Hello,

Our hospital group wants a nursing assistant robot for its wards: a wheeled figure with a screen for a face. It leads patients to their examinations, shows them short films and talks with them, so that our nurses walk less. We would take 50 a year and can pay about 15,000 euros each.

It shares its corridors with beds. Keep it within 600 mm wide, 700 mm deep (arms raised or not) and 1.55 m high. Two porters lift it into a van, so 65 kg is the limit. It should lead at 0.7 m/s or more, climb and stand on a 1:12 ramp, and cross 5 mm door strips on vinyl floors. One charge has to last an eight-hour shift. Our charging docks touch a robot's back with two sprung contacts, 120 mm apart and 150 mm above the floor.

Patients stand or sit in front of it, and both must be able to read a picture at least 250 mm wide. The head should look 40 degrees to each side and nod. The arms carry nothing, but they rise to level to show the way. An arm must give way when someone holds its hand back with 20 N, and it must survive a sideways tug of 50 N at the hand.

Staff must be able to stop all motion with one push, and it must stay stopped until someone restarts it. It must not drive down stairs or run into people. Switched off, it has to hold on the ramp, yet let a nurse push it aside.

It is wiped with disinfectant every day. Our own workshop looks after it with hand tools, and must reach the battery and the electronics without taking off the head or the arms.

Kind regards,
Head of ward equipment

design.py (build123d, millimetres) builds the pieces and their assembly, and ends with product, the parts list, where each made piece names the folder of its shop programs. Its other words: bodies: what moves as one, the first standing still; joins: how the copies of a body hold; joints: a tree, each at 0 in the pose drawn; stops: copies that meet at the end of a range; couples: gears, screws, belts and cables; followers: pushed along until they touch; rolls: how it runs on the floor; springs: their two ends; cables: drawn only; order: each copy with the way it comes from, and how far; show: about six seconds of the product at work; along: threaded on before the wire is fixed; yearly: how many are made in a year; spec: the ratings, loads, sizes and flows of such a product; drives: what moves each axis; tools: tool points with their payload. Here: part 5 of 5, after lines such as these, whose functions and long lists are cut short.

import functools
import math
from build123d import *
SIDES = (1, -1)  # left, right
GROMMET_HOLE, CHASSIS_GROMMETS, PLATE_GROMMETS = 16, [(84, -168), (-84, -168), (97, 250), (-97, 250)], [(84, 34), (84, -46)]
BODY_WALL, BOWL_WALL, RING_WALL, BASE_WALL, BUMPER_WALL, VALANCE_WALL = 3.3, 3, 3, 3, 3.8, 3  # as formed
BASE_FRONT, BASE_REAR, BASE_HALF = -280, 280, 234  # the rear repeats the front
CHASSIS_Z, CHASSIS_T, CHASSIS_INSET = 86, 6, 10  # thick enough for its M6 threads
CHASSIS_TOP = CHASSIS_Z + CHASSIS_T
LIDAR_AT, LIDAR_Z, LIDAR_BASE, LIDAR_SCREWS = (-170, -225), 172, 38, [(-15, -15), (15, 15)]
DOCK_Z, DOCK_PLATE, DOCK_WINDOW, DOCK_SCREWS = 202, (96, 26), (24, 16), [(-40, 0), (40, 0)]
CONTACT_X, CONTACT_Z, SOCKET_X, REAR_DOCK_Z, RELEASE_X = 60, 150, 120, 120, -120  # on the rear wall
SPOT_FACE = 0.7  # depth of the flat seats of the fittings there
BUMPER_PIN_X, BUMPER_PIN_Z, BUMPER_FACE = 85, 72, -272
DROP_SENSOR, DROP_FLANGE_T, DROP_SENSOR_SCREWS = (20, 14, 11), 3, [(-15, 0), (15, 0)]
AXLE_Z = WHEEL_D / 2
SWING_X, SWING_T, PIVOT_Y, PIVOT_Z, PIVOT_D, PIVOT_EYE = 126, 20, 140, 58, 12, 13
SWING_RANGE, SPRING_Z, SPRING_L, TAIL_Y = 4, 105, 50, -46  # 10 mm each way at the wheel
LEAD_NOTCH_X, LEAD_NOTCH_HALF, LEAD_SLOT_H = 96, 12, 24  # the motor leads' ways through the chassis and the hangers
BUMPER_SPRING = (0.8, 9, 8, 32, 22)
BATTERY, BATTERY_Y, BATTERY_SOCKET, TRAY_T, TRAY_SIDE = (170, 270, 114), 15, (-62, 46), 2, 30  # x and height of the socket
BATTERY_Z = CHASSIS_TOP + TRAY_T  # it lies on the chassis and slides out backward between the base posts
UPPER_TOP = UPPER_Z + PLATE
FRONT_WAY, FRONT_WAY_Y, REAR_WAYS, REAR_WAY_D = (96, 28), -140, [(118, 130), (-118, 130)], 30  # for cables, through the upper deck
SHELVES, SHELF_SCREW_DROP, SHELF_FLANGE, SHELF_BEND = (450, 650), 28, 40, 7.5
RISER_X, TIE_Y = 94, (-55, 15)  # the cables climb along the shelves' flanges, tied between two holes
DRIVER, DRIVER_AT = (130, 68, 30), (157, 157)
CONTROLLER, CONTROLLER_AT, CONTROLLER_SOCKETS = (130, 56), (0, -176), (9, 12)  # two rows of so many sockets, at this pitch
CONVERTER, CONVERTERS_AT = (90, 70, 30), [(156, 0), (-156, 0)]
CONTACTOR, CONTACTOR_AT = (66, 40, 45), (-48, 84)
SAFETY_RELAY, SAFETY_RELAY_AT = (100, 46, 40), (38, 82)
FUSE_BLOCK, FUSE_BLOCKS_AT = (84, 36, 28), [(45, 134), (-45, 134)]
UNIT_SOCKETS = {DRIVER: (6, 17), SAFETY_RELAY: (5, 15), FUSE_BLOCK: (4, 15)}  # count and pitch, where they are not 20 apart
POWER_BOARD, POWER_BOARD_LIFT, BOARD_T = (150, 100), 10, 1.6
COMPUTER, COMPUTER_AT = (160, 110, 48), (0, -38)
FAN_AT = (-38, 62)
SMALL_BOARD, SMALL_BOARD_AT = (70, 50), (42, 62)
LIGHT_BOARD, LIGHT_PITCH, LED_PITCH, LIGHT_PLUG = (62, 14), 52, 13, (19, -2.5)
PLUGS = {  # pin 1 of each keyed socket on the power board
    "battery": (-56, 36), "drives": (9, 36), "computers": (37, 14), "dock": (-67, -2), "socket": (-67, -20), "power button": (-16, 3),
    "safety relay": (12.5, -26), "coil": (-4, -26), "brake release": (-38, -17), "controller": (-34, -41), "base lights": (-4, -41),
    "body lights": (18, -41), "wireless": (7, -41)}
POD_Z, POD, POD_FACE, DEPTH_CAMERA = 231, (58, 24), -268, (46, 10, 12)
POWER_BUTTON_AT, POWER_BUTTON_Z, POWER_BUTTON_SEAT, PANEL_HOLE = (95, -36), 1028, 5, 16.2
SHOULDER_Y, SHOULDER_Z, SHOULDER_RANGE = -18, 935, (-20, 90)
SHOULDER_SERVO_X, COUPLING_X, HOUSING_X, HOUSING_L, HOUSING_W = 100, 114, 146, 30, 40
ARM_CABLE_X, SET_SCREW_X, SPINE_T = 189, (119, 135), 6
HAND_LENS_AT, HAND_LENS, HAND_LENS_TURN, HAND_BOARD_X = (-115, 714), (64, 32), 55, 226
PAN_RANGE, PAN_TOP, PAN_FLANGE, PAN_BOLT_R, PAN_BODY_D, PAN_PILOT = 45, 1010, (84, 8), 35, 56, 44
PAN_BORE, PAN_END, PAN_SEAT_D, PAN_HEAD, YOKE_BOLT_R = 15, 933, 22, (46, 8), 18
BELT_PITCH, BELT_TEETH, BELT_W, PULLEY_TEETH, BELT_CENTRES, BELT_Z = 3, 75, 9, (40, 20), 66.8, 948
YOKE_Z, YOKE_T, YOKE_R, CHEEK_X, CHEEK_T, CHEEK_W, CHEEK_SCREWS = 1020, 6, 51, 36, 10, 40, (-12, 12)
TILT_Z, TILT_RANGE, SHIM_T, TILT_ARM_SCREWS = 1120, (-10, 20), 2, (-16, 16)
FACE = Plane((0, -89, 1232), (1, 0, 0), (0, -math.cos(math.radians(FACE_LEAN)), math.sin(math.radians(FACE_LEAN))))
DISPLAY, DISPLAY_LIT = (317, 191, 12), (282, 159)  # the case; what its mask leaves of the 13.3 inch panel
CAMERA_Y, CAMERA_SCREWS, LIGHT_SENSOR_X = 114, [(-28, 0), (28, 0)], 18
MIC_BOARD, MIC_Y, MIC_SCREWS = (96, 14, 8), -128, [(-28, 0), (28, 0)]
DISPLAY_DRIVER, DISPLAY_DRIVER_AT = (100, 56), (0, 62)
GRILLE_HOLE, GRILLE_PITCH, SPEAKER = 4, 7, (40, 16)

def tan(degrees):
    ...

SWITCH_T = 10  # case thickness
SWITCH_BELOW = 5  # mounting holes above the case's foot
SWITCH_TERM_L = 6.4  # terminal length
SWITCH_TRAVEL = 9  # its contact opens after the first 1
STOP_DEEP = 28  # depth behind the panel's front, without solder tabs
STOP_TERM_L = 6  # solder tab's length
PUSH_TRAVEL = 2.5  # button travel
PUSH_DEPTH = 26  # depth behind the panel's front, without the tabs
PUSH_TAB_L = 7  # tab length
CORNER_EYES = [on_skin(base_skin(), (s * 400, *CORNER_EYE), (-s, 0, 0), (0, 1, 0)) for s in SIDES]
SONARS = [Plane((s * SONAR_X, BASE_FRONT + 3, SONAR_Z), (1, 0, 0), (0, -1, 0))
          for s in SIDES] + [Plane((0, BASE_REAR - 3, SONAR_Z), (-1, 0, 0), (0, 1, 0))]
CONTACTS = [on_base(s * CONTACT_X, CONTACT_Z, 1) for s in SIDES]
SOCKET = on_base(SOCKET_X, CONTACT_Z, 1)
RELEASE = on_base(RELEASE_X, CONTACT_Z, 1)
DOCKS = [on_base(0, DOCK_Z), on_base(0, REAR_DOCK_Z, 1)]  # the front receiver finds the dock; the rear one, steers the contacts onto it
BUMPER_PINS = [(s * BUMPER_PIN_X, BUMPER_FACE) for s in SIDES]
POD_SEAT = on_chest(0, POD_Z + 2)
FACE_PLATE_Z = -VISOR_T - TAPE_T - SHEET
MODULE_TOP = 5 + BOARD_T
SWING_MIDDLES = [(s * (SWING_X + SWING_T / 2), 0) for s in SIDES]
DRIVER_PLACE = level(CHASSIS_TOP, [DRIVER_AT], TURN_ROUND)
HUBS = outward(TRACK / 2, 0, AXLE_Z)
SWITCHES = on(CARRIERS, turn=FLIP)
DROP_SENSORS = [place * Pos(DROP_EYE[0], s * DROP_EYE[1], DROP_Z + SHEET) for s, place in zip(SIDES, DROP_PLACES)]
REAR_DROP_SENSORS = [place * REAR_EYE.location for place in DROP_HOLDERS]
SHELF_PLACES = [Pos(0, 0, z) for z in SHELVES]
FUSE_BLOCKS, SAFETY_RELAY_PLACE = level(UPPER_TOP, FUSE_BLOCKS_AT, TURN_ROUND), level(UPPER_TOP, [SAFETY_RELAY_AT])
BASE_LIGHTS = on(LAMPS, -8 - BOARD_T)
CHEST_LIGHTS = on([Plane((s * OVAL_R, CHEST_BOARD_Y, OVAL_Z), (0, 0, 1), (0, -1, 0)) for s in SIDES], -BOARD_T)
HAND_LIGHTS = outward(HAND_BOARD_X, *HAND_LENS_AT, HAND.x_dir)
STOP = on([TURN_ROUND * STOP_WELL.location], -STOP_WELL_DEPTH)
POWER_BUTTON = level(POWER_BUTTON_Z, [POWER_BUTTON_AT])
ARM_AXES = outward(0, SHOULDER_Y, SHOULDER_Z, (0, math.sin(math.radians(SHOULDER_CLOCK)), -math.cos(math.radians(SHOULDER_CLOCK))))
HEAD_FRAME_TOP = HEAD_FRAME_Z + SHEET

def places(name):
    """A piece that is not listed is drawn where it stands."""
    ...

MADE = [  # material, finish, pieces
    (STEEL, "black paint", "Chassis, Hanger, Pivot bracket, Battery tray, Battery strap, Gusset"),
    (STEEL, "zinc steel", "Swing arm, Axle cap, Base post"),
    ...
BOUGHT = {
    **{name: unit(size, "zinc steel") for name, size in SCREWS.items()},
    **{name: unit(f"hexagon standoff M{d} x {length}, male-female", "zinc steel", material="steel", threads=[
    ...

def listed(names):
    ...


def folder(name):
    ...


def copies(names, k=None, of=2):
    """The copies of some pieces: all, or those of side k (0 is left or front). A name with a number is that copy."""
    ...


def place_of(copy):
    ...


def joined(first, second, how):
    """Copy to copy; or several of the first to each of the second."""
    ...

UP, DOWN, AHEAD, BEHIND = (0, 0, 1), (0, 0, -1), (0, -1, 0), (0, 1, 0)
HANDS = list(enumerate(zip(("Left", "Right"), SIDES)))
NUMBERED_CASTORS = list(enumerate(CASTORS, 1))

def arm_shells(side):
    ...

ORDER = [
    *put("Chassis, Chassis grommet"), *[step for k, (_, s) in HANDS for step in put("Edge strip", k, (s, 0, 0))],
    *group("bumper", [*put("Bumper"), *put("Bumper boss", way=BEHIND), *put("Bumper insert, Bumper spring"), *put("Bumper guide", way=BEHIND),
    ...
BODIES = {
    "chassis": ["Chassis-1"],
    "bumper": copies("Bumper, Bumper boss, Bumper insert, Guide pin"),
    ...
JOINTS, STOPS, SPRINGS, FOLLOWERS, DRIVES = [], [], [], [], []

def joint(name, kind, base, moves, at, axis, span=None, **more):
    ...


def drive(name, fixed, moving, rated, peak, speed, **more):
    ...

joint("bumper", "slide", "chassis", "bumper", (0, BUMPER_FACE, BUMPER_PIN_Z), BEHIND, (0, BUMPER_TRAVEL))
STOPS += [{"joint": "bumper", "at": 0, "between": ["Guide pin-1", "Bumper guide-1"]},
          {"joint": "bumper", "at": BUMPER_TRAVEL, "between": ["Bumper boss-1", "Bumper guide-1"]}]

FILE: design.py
for k, (side, s) in HANDS:
    n, swing, wheel, arm, switch = k + 1, *(f"{side.lower()} {link}" for link in ("swing arm", "wheel", "arm", "bumper switch"))
    shoulder, spring_x, pin_x = f"{side.lower()} shoulder", SWING_MIDDLES[k][0], BUMPER_PINS[k][0]
    BODIES[swing] = copies("Swing arm, Pivot bush, Axle cap, Axle screw, Hub stator, Hub brake, Arm buffer", k)
    BODIES[wheel] = copies("Hub rotor, Hub tyre", k)
    BODIES[switch] = copies("Switch plunger", k)
    BODIES[arm] = copies("Shoulder servo output, Slip coupling, Servo set screw, Shaft set screw, Shoulder bearing inner ring, Arm shaft, Shoulder shim, Stop lever, Lead sleeve, Shoulder ring, Arm spine, "
                         f"Arm circlip, Encoder ring, Spine screw, Spine sleeve, Arm screw, Hand light board, Hand light screw, {arm_shells(side)}", k)
    joint(swing, "hinge", "chassis", swing, (spring_x, PIVOT_Y, PIVOT_Z), (-1, 0, 0), (-SWING_RANGE, SWING_RANGE))
    joint(wheel, "hinge", swing, wheel, HUBS[k].position, (1, 0, 0))
    joint(shoulder, "hinge", "chassis", arm, (s * HOUSING_X, SHOULDER_Y, SHOULDER_Z), (-1, 0, 0), SHOULDER_RANGE)
    joint(switch, "slide", "chassis", switch, SWITCHES[k].position, BEHIND, (0, SWITCH_TRAVEL))
    STOPS += [{"joint": swing, "at": SWING_RANGE, "between": [f"Arm buffer-{n}", f"Hanger buffer-{n}"]},
              {"joint": swing, "at": -SWING_RANGE, "between": [f"Swing arm-{n}", f"Tail buffer-{n}"]}]
    SPRINGS += [{"copy": f"Wheel spring-{n}", "from": [swing, [spring_x, 0, SPRING_Z]], "to": ["chassis", [spring_x, 0, SPRING_Z + SPRING_L]]},
                {"copy": f"Bumper spring-{n}", "from": ["bumper", [pin_x, BUMPER_FACE, BUMPER_PIN_Z]],
                 "to": ["chassis", [pin_x, BUMPER_FACE + BUMPER_SPRING[4], BUMPER_PIN_Z]]}]
    FOLLOWERS.append({"joint": switch, "between": [f"Switch plunger-{n}", f"Guide pin-{n}"], "toward": -1})
    drive(wheel, f"Hub stator-{n}", f"Hub rotor-{n}", 5, 12, 560, brake=True)
    drive(shoulder, f"Shoulder servo-{n}", f"Shoulder servo output-{n}", 3, 3, 60)  # the coupling slips at 3 N m; the encoder behind it still reads the arm
for n, (x, y) in NUMBERED_CASTORS:
    fork, wheel = f"castor {n}", f"castor wheel {n}"
    BODIES[fork], BODIES[wheel] = [f"Castor fork-{n}"], [f"Castor wheel-{n}"]
    joint(fork, "hinge", "chassis", fork, (x, y, CHASSIS_Z), UP)
    joint(wheel, "hinge", fork, wheel, place_of(f"Castor wheel-{n}").position, (1, 0, 0))
joint("pan", "hinge", "chassis", "neck", (0, 0, PAN_TOP), UP, (-PAN_RANGE, PAN_RANGE))
joint("pan pulley", "hinge", "chassis", "pan pulley", (0, BELT_CENTRES, BELT_Z), UP)
joint("tilt", "hinge", "neck", "head", (0, 0, TILT_Z), (-1, 0, 0), TILT_RANGE)
joint("stop button", "slide", "chassis", "stop button", STOP[0].position, -STOP[0].z_axis.direction, (0, 4))
joint("power button", "slide", "chassis", "power button", POWER_BUTTON[0].position, DOWN, (0, PUSH_TRAVEL))
joint("release button", "slide", "chassis", "release button", RELEASE.origin, -RELEASE.z_dir, (0, PUSH_TRAVEL))
drive("pan", "Pan servo-1", "Pan servo output-1", 2, 3.5, 60)  # what the belt bears; the servo's current is limited to it
drive("tilt", "Tilt servo-1", "Tilt servo output-1", 1.5, 3, 40)  # it stalls at 42 N where the gap to the shoulders is narrowest, 71 from its axis

JOINS = [
    *joined("Pivot bush", "Swing arm", "press"), *joined("Tilt pin", "Tilt arm", "press"),
    *joined("Pivot circlip", "Pivot pin", "snap"), *joined("Pan circlip", "Pan shaft", "snap"), *joined("Arm circlip", "Arm shaft", "snap"),
    *joined("Chassis grommet", "Chassis", "snap"), *joined("Plate grommet", "Shoulder plate", "snap"), *joined("Cable tie", "Shelf", "tie"),
    *joined("Shoulder ring", "Arm shaft", "press"),
    *joined("Lead sleeve", "Arm shaft", "press"), *joined("Spine sleeve", "Arm spine", "press"), *joined("Edge strip", "Chassis", "clamp"),
    *joined("Shoulder bearing outer ring", "Shoulder housing", "press"), *joined("Tilt bearing outer ring", "Yoke cheek", "press"),
    *joined("Pan bearing outer ring", "Pan housing", "press"), *joined("Pan bearing inner ring", "Pan shaft", "press"),
    *joined("Tilt bearing inner ring-2", "Tilt axle", "press"), *joined("Shoulder bearing inner ring", "Arm shaft", "press"),
    *joined("Visor keeper", "Visor magnet", "magnet"),
    *joined("Tilt bearing inner ring-1", "Tilt servo output", "press"),
    *joined("Bumper insert", "Bumper boss", "press"), *joined("Hatch insert", "Hatch frame", "press"),
    *joined("Ear insert, Cap insert", "Left ear, Right ear, Cap", "press"),
    *joined("Skirt insert, Bodice insert", "Hem lug-2, Waist lug-2, Waist lug-2, Chest lug-2", "press"),
    *[join for pieces, base in [
        ("Bumper boss", "Bumper"), ("Sonar-3, Cover tongue", "Rear cover"), ("Encoder ring", "Slip coupling"),
        ("Sonar-1, Sonar-2, Corner sensor, Base lens, Band panel, Left band corner, Right band corner, Dock window", "Base cover"),
        ("Hem lug-1, Waist lug-1, Lower tongue", "Front skirt"), ("Upper tongue", "Rear skirt"), ("Chest lug-1, Bodice tongue", "Front bodice"),
        ("Battery pad", "Battery strap"),
        ("Camera pod", "Front skirt"), ("Depth camera", "Camera pod"), ("Hatch frame", "Rear skirt"),
        ("Chest button, Chest lens, Badge", "Front bodice"), ("Stop well", "Rear bodice"),
        ("Left hand lens, Right hand lens", "Left outer forearm, Right outer forearm"),
        ("Left ear, Right ear, Cap, Left speaker holder, Right speaker holder", "Head bowl"),
        ("Speaker", "Left speaker holder, Right speaker holder"), ("Cap cross", "Cap"), ("Face plate", "Face ring"), ("Visor tape", "Face plate"),
        ("Visor magnet", "Face plate"), ("Visor keeper", "Visor"),
    ] for join in joined(pieces, base, "glue")],
]

# Electrics
#   25.6 V  battery, 30 A: XT60 to the power board; its plug, behind the rear cover, is the service disconnect. Dock contacts and socket
#           each charge it through diodes of their own and a 7.5 A fuse, so that neither is ever live from the other or from the battery.
#   25.6 V  drives, 30 A fuse: through the contactor to the wheel driver (2 x 15 A) and the servos' converter, which both start softly.
#   25.6 V  control, 2 A fuse: the safety relay. Each of the stop button's two contacts is a channel of it. One of its contacts lies in the
#           contactor's coil circuit, the other enables the wheel driver. It stays off when the button is let go, until the controller, which
#           reads its status, gives one reset pulse for "resume" on the screen; it refuses that while the contactor's mirror contact is open.
#   25.6 V  brakes, 2 x 0.4 A: the wheel driver's brake outputs hold them open, so a stop, switching off or a flat battery closes them.
#           The release button on the rear cover feeds them from the battery (2 A fuse), to push the robot; the driver won't run while it is in.
#   25.6 V  main, 7.5 A fuse: the power button pulls in the relay that feeds the computers' converter and the 5 V supply.
#   12 V    servos, 10 A converter and fuse block: 4 A to the shoulders (2 x 1.5 A) with the arms' encoders, 4 A to pan (1.5 A) and tilt (0.8 A),
#           in cores of 0.5 mm2; one data bus from the upper computer.
#   12 V    computers, 10 A converter and fuse block: 4 A each to the lower computer, the upper one (with fans and audio board), and the display.
#   5 V     3 A on the power board: controller with lidar, sonars, corner, drop and dock sensors, bumper switches; wireless module; six light boards.
#   Hub motors: phases, Hall sensors, encoder and brake in one lead to the wheel driver; CAN joins driver and controller.
#   Cameras, touch and microphones: USB to the computers. Speakers: audio board. Every core has its return in the same cable.
# Speeds: 0.8 m/s only while lidar, sonars and depth camera show a free way and a floor; the camera sees the floor from 0.42 m ahead, and the
# robot stops in 0.19 m. Near things it creeps at 0.1 m/s and stops in 5 mm, of the 6.5 that the bumper has left once its switch has opened.
# It reverses and nears an edge at that speed too, where the drop sensors, one at each corner of the base, are the last guard.
CABLES, POWER, DATA = [], "red rubber", "black rubber"


def cable(d, finish, *way):
    """Straight runs between corners, which are rounded to three diameters. A word names the body that carries the points after it."""
    body, points = "chassis", []
    for item in way:
        if isinstance(item, str):
            body = item
        else:
            points.append((body, Vector(item)))
    runs = [b - a for (_, a), (_, b) in zip(points, points[1:])]
    through = [[points[0][0], points[0][1], runs[0]]]
    wanted = [0, *(3.2 * d * max(tan(before.get_angle(after) / 2), 0.2) for before, after in zip(runs, runs[1:])), 0]
    room = [min(1, 0.97 * run.length / (a + b)) for run, a, b in zip(runs, wanted, wanted[1:])]  # two bends share the run between them
    for k, ((body, corner), before, after) in enumerate(zip(points[1:], runs, runs[1:])):
        back = wanted[k + 1] * min(room[k], room[k + 1])
        through += [[body, corner - before.normalized() * back, before], [body, corner + after.normalized() * back, after]]
    through.append([*points[-1], runs[-1]])
    CABLES.append({"d": d, "finish": finish, "through": [[body, [round(c, 1) for c in at], [round(c, 3) for c in way.normalized()]]
                                                         for body, at, way in through]})


def pair(d, *way):
    """A red and a black core side by side."""
    points = [Vector(item) for item in way if not isinstance(item, str)]
    side, sides = Vector(0.8, 0.6, 0), []
    for before, after in zip(points, [*points[1:], 2 * points[-1] - points[-2]]):
        run = (after - before).normalized()
        side = (side - run * side.dot(run)).normalized()
        sides.append(side * d / 2)
    for s, finish in zip(SIDES, (POWER, DATA)):
        moved = (point + side * s for point, side in zip(points, sides))
        cable(d, finish, *[item if isinstance(item, str) else next(moved) for item in way])


def spot_on(place, *at):
    return ((place.location if isinstance(place, Plane) else place) * Pos(*at)).position


def plug(name, rise):
    """Up out of a socket of the power board."""
    return [(*PLUGS[name], UPPER_TOP + POWER_BOARD_LIFT + BOARD_T), (*PLUGS[name], rise)]


def riser(s, y, top):
    """Up the side of the frame, inside the cable ties."""
    return [(s * RISER_X, y, SHELVES[0] - 55), (s * RISER_X, y, top)]


def controller(row, k, rise):
    """Up out of socket k (-4 to 4) of the front (-1) or rear (1) row."""
    x, y = k * CONTROLLER_SOCKETS[1], CONTROLLER_AT[1] + row * (CONTROLLER[1] / 2 - 4)
    return [(x, y, CHASSIS_TOP + MODULE_TOP + 7), (x, y, rise)]


def socket(place, size, k, reach):
    """Straight out of a cased unit's socket k."""
    count, pitch = UNIT_SOCKETS[size]
    return [spot_on(place, (k - (count - 1) / 2) * pitch, y - size[1] / 2, 11) for y in (7, -reach)]


def driver(k, rise, reach=30):
    """Down from that height into a socket of the wheel driver."""
    inner, outer = socket(DRIVER_PLACE[0], DRIVER, k, reach)
    return [(outer.X, outer.Y, rise), outer, inner]


def fuses(n, k, rise):
    """Out of a fuse block (0: computers, 1: servos), and up; socket 0 is its inlet."""
    inner, outer = socket(FUSE_BLOCKS[n], FUSE_BLOCK, k, 14)
    return [inner, outer, (outer.X - math.copysign(10, outer.X), outer.Y, rise)]


def safety(k, rise):
    inner, outer = socket(SAFETY_RELAY_PLACE[0], SAFETY_RELAY, k, 5)
    return [inner, outer, (outer.X, outer.Y, rise)]


def rear_way(n, x, y, top, bottom):
    """Down through a rear cable way of the upper deck, so far from its middle."""
    return [(REAR_WAYS[n][0] + x, REAR_WAYS[n][1] + y, z) for z in (top, bottom)]


def aft(s, x, z):
    """From the controller back past the battery, over a hanger."""
    return [(s * x, -140, z), (s * x, 100, z)]


def to_rear_eye(k):
    """Down through a rear grommet, round the holder's foot and over its bow, which keeps the lead off the castor, to a drop sensor."""
    grommet, sensor = CHASSIS_GROMMETS[2 + k], REAR_DROP_SENSORS[k]
    bend, end = (spot_on(sensor, 0, 0, DROP_SENSOR[2] + rise) for rise in (8, 0))
    return [(*grommet, 108), (*grommet, 76), *[(SIDES[k] * x, BASE_REAR - CHASSIS_INSET, bend.Z) for x in (125, 156)], bend, end]


def converter(s, y, x=96):
    return [(s * (CONVERTERS_AT[0][0] - CONVERTER[1] / 2 + 7), y, UPPER_TOP + 11), (s * x, y, UPPER_TOP + 11)]


def computer(k, x, y=-132):
    return [(x, COMPUTER_AT[1] - COMPUTER[1] / 2 + 7, SHELVES[k] + 11), (x, y, SHELVES[k] + 11)]


def small_board(k, x, rise):
    return [(SMALL_BOARD_AT[0] + x, SMALL_BOARD_AT[1] - 21, SHELVES[k] + MODULE_TOP + 7),
            (SMALL_BOARD_AT[0] + x, SMALL_BOARD_AT[1] - 21, SHELVES[k] + rise)]


def contactor(s, rise):
    return [(CONTACTOR_AT[0] + 9 * s, CONTACTOR_AT[1], UPPER_TOP + CONTACTOR[2] + 9), (CONTACTOR_AT[0] + 9 * s, CONTACTOR_AT[1], rise)]


def light(board):
    """Into the socket of a light board, round its edge from behind."""
    return [spot_on(board, LIGHT_PLUG[0], y, z) for y, z in ((-12, -12), (-12, 3), (LIGHT_PLUG[1] - 2, 3))]


def in_head(*points):
    return [FACE.from_local_coords(p) for p in points]


def display_driver(x, rise):
    return in_head((x, DISPLAY_DRIVER_AT[1] - 24, rise), (x, DISPLAY_DRIVER_AT[1] - 24, HEAD_FRAME_TOP + MODULE_TOP + 7))


def through_neck(x, y, beside):
    """Up the pan shaft, and past the tilt servo through the tilt axis."""
    return [(x, y, 895), (x, y, PAN_END + 10), "neck", (x, y, YOKE_Z + 22), (beside, y, YOKE_Z + 55), (beside, 0, TILT_Z - 8), "head",
            *in_head((beside, -38, -105), (beside, -30, -45))]


# Supply
RELEASE_TABS = -SPOT_FACE - PUSH_DEPTH - PUSH_TAB_L
BATTERY_PLUG = (BATTERY_SOCKET[0], BATTERY_Y + BATTERY[1] / 2 + 14, BATTERY_Z + BATTERY_SOCKET[1])
cable(8, POWER, BATTERY_PLUG, (BATTERY_PLUG[0], 212, BATTERY_PLUG[2]), (-122, 212, 140), *rear_way(1, -4, -4, 310, 140)[::-1], (-82, 94, 310),
      *plug("battery", 310)[::-1])
cable(7, POWER, *plug("drives", 330), *contactor(-1, 330)[::-1])
cable(7, POWER, *contactor(1, 345), (60, 126, 345), *rear_way(0, -5, -4, 345, 165), *driver(4, 165, 40))
cable(7, POWER, *contactor(1, 315), (-78, 30, 315), (-78, -20, 292), (-88, -20, 280), *converter(-1, -20, 88)[::-1])
cable(4, POWER, *plug("computers", 272), (96, -20, 272), *converter(1, -20)[::-1])
cable(4, POWER, *converter(1, 20, 102), (102, 20, 284), (80, 50, 284), *fuses(0, 0, 284)[::-1])
cable(4, POWER, *converter(-1, 20, 102), (-102, 20, 292), (-80, 50, 292), (-80, 115, 292), *fuses(1, 0, 292)[::-1])
cable(2.5, DATA, *plug("coil", 262), (-14, CONTACTOR_AT[1], 262), (CONTACTOR_AT[0] + 19, CONTACTOR_AT[1], 262))
for k, s in enumerate(SIDES):
    cable(3, POWER, spot_on(CONTACTS[k], 0, 0, -14), (s * CONTACT_X, 238, 160), (-60, 228 + 3 * s, 170), *rear_way(1, 4 + 2 * s, 5 - 3 * s, 296, 170)[::-1],
          (-82, 100, 296), *plug("dock", 296)[::-1])
cable(3, "green rubber", *plug("battery", 285), (-20, 0, 285), (-20, FRONT_WAY_Y, 285), (-20, FRONT_WAY_Y + 4, 150),
      *[spot_on(places("Strap screw")[1], 0, 0, z) for z in (34, 2.5)])  # bonds the chassis
cable(3, POWER, spot_on(SOCKET, 0, 0, -18), (SOCKET_X, 238, 150), (60, 222, 175), (-70, 218, 175), *rear_way(1, -3, 7, 302, 175)[::-1], (-78, 100, 302),
      *plug("socket", 302)[::-1])
cable(3, DATA, *plug("controller", 256), (-12, FRONT_WAY_Y, 256), (-12, FRONT_WAY_Y, 170), *controller(1, -1, 150)[::-1])
cable(2.5, POWER, *plug("brake release", 318), (-84, 105, 318), *rear_way(1, -9, 4, 318, 162), (RELEASE_X - 4, 215, 162), spot_on(RELEASE, 4, 0, -45),
      spot_on(RELEASE, 4, 0, RELEASE_TABS))
cable(2.5, POWER, spot_on(RELEASE, -4, 0, RELEASE_TABS), spot_on(RELEASE, -4, 0, -48), (-90, 229, 122), *driver(5, 122, 20))

# Stop circuit
cable(3, DATA, *safety(0, 290), *plug("safety relay", 290)[::-1])  # its supply, and the contact in the coil circuit
cable(2.5, DATA, *safety(1, 280), (-10, 70, 280), (-14, CONTACTOR_AT[1], 268), (CONTACTOR_AT[0] + 19, CONTACTOR_AT[1], 268))  # mirror contact
cable(3.5, DATA, *safety(2, 350), *riser(-1, 40, 900), (-120, 32, 935), spot_on(STOP[0], 4, 6.5, -46),
      spot_on(STOP[0], 4, 6.5, -STOP_DEEP - STOP_TERM_L))  # four cores
cable(2.5, DATA, *safety(3, 300), (36, FRONT_WAY_Y, 300), (36, FRONT_WAY_Y, 170), *controller(1, 2, 150)[::-1])  # status and reset
cable(2.5, DATA, *safety(4, 300), (80, 110, 300), *rear_way(0, 6, 4, 300, 156), *driver(3, 156))  # the driver's enable

# Frame
cable(2, DATA, *plug("wireless", 300), (84, -20, 330), *riser(1, -18, 490), *small_board(0, 15, 40)[::-1])
cable(3.2, DATA, *plug("power button", 340), *riser(1, -40, 700), (*PLATE_GROMMETS[1], 860), (*PLATE_GROMMETS[1], 976), (*POWER_BUTTON_AT, 988),
      spot_on(POWER_BUTTON[0], 0, 0, -32))  # two cores
for k in (0, 1):
    cable(4, POWER, *fuses(0, k + 1, 360), (70, 30, 365), *riser(1, -48, SHELVES[1] - 90)[:2 * k], (60, -60, SHELVES[k] - 60),
          (50, -132, SHELVES[k] - 50), *computer(k, 50)[::-1])
    cable(2, DATA, spot_on(SHELF_PLACES[k], FAN_AT[0], FAN_AT[1] - 41, 1.2), spot_on(SHELF_PLACES[k], -86, 21, 6),
          spot_on(SHELF_PLACES[k], -86, -108, 11), *computer(k, -50, -108)[::-1])
    cable(3, DATA, *computer(k, 10, -104), spot_on(SHELF_PLACES[k], 10, -104, 62), *small_board(k, 0, 62)[::-1])

# Base
cable(3, DATA, *controller(1, 4, 168), *aft(1, 140, 168), *driver(2, 168))  # CAN
cable(3, DATA, *controller(1, 0, 150), (0, FRONT_WAY_Y, 170), (0, FRONT_WAY_Y, 300), (-10, -132, 340), *computer(0, -10)[::-1])
cable(3, DATA, *controller(-1, 0, 164), (-125, -212, 164), (-138, -225, 177), (LIDAR_AT[0] + LIDAR_BASE / 2, LIDAR_AT[1], 177))
cable(2, DATA, *controller(1, 1, 150), (12, -134, 170), (12, -134, DOCK_Z - 2), spot_on(DOCKS[0], 12, 0, -BASE_WALL - 14))
cable(2, DATA, *controller(1, -2, 174), *aft(-1, 136, 174), (-136, 190, 174), (-20, 228, 150), spot_on(SONARS[2], 0, -6, -36), spot_on(SONARS[2], 0, -6, -21))
cable(2, DATA, *controller(1, -3, 170), *aft(-1, 139, 170), (-139, 190, 170), (-20, 228, 128), spot_on(DOCKS[1], 0, 0, -34),
      spot_on(DOCKS[1], 0, 0, -BASE_WALL - 14))
cable(2, DATA, *controller(1, 3, 174), *aft(1, 136, 174), (136, 170, 174), (100, 190, 174), *to_rear_eye(0))
cable(2, DATA, *controller(1, -4, 166), *aft(-1, 142, 166), (-142, 190, 130), *to_rear_eye(1))
for k, (side, s) in HANDS:
    up = (LEAD_NOTCH_X + 5 + 3 * k, 4 * s)
    across = ["chassis", (-75, -4, 70), (*up, 70)] if k else [(*up, AXLE_Z), "chassis"]  # the right one crosses under the chassis
    cable(6, DATA, f"{side.lower()} swing arm", (s * (SWING_X + 4), 0, AXLE_Z), (s * (SWING_X - 4), 0, AXLE_Z), *across,
          (*up, 132 + 8 * k), (104, 62, 132 + 8 * k), (135, 100, 132 + 8 * k), *driver(k, 132 + 8 * k, 36))
    cable(2, DATA, *controller(-1, s, 140), (s * 95, -212, 140), (s * 112, -246, 148), (s * 150, -246, 148), spot_on(SONARS[k], 0, -6, -31),
          spot_on(SONARS[k], 0, -6, -21))
    cable(2, DATA, *controller(-1, 2 * s, 130), (s * 80, -204, 130), (s * 105, -200, 122), (s * 135, -168, 118), (s * 200, -168, 110),
          spot_on(CORNER_EYES[k], 0, 0, -26), spot_on(CORNER_EYES[k], 0, 0, -14))
    x, y = CHASSIS_GROMMETS[k]
    cable(2, DATA, *controller(-1, 3 * s, 122), (x - 2 * s, y, 122), (x - 2 * s, y, BUMPER_PIN_Z), spot_on(SWITCHES[k], 0.8, -18, SWITCH_T / 2),
          spot_on(SWITCHES[k], 0.8, -SWITCH_BELOW - SWITCH_TERM_L, SWITCH_T / 2))
    cable(2, DATA, *controller(-1, 4 * s, 116), (x + 2 * s, y, 116), (x + 2 * s, y, 74), (s * 106, -186, 72), (s * 146, -204, 68), (s * 180, -232, 50),
          spot_on(DROP_SENSORS[k], 0, 0, DROP_SENSOR[2] + 12),
          spot_on(DROP_SENSORS[k], 0, 0, DROP_SENSOR[2]))
    pair(1.2, *plug("base lights", 252), (s * 28, FRONT_WAY_Y, 252), (s * 28, FRONT_WAY_Y, 175), (s * 70, -170, 160), (s * 100, -240, 110), *light(BASE_LIGHTS[k]))

# Body
cable(3, DATA, (0, POD_FACE + DEPTH_CAMERA[2], POD_Z), spot_on(POD_SEAT, 0, 0, 1), spot_on(POD_SEAT, 0, 0, -22), (-30, -140, 330),
      *computer(0, -30, -140)[::-1])
cable(4, DATA, *computer(0, 30, -140), (40, -140, SHELVES[1] - 40), (40, -140, SHELVES[1] + 14), (30, -104, SHELVES[1] + 14), computer(1, 30)[0])
cable(3, DATA, *computer(1, -30, -101), (-40, -101, 720), (-77, -18, 850), (-77, -18, SHOULDER_Z - 40))
cable(3.5, POWER, *fuses(1, 1, 355), (-70, 30, 365), *riser(-1, 22, 820), (-77, -12, 860), (-77, -12, SHOULDER_Z - 40))
cable(3.5, DATA, (-77, -24, SHOULDER_Z - 40), (-77, -24, 868), (77, -24, 868), (77, -24, SHOULDER_Z - 40))
cable(2, DATA, (77, -12, SHOULDER_Z - 40), (77, -12, 870), (81, 34, 870), (81, 34, 992), (70, 60, 992), (40, 60, 992))  # data only
cable(3.5, POWER, *fuses(1, 2, 372), (60, 30, 378), *riser(1, 24, 800), (85, 37, 870), (85, 37, 996), (70, 65, 996), (40, 65, 996))
cable(3.2, DATA, (40, 73, 992), (76, 73, 992), (86, 32, 988), (86, 32, 880), (4, 2, 880), (4, 2, PAN_END + 10), "neck", (4, 2, YOKE_Z + 20),
      (13, 0, YOKE_Z + 40), (13, 0, TILT_Z - 40))
for s in SIDES:  # the arms' encoders: supply and bus, three cores
    cable(3.2, DATA, (s * 77, SHOULDER_Y, SHOULDER_Z - 40), (s * 77, SHOULDER_Y, 878), (s * (HOUSING_X - 1), SHOULDER_Y, 878),
          (s * (HOUSING_X - 1), SHOULDER_Y, SHOULDER_Z - HOUSING_W / 2 - 11))
for k, (side, s) in HANDS:
    pair(1.2, *plug("body lights", 320), *riser(s, -8, 720), (s * 30, -120, 760), *light(CHEST_LIGHTS[k]))
    pair(1.2, *plug("body lights", 330), *riser(s, 8, 850), (s * 130, 0, 850), (s * 145, SHOULDER_Y, 790), (s * 180, SHOULDER_Y, 790),  # a loop takes up the swing
          f"{side.lower()} arm", spot_on(ARM_AXES[k], 35, 0, ARM_CABLE_X),
          spot_on(ARM_AXES[k], 0, 0, ARM_CABLE_X), (s * 229, SHOULDER_Y, SHOULDER_Z), (s * 232, -20, 820), (s * 232, -38, 770), (s * 232, -84, 752),
         *light(HAND_LIGHTS[k])[1:])

# Head
cable(4.5, DATA, *computer(1, -10, -112), (-10, -112, 740), *through_neck(-3.5, -2, -26), *display_driver(-30, -45))
cable(3.5, POWER, *fuses(0, 3, 385), (60, 20, 385), *riser(1, -28, 760), *through_neck(2, -4, -19), *display_driver(-15, -45))
cable(3.2, DATA, *small_board(1, -15, 90), *through_neck(-1, 4, -12), *in_head((-60, -60, -45)), spot_on(places("Speaker")[1], 0, 0, -35),
      spot_on(places("Speaker")[1], 0, 0, -SPEAKER[1]))
pair(1.6, "head", spot_on(places("Speaker")[1], 6, 0, -SPEAKER[1]), spot_on(places("Speaker")[1], 6, 0, -30),
     *in_head((-70, -95, -45), (70, -95, -45)),
      spot_on(places("Speaker")[0], 0, 0, -30), spot_on(places("Speaker")[0], 0, 0, -SPEAKER[1]))
cable(3, DATA, "head", *display_driver(0, -42)[::-1], *in_head((0, 0, -42), (0, 0, -DISPLAY[2] - 5)))
cable(3, DATA, "head", *display_driver(15, -45)[::-1], *in_head((15, CAMERA_Y, -45), (15, CAMERA_Y, FACE_PLATE_Z - 12)))
cable(3, DATA, "head", *display_driver(30, -52)[::-1], *in_head((8, MIC_Y, -36), (8, MIC_Y, FACE_PLATE_Z - MIC_BOARD[2])))

product = {
    "name": "Hospital nursing assistant robot",
    "yearly": 50,
    "pieces": {
        **{name: {"folder": folder(name), "material": material, "finish": finish} for material, finish, names in MADE for name in listed(names)},
        **BOUGHT},
    "bodies": BODIES,
    "joins": JOINS,
    "joints": JOINTS,
    "stops": STOPS,
    "couples": [{"follows": "pan pulley", "drive": "pan", "between": ["Servo pulley-1", "Pan pulley-1"], "belt": "Belt-1"}],
    "followers": FOLLOWERS,
    "springs": SPRINGS,
    "drives": DRIVES,
    "tools": [{"on": f"{side} outer forearm-1", "at": [s * HAND_BOARD_X, *HAND_LENS_AT], "payload_kg": 0} for _, (side, s) in HANDS],  # the hands only gesture
    "rolls": {"along": list(AHEAD), "wheels": [["left wheel", "Hub tyre-1"], ["right wheel", "Hub tyre-2"],
                                               *[[f"castor wheel {n}", f"Castor wheel-{n}"] for n, _ in NUMBERED_CASTORS]]},
    "cables": CABLES,
    "order": ORDER,
    "show": [
        {"light": True, "seconds": 0.3},
        {"move": {"roll": 500}, "seconds": 1.5},
        {"move": {"pan": 40, "tilt": 10, "left shoulder": 80}, "seconds": 1.4},
        {"move": {"pan": -35, "tilt": -8, "left shoulder": 10, "right shoulder": 85}, "seconds": 1.6},
        {"move": {"pan": 0, "tilt": 18, "left shoulder": 45, "right shoulder": 45}, "seconds": 1},
        {"move": {"roll": 800, "tilt": 0, "left shoulder": 0, "right shoulder": 0}, "seconds": 1.2},
    ],
    "spec": {"size": [538, None, 1400], "grams": 55000, "volts": 25.6, "watts": 70, "run_hours": 8},
}
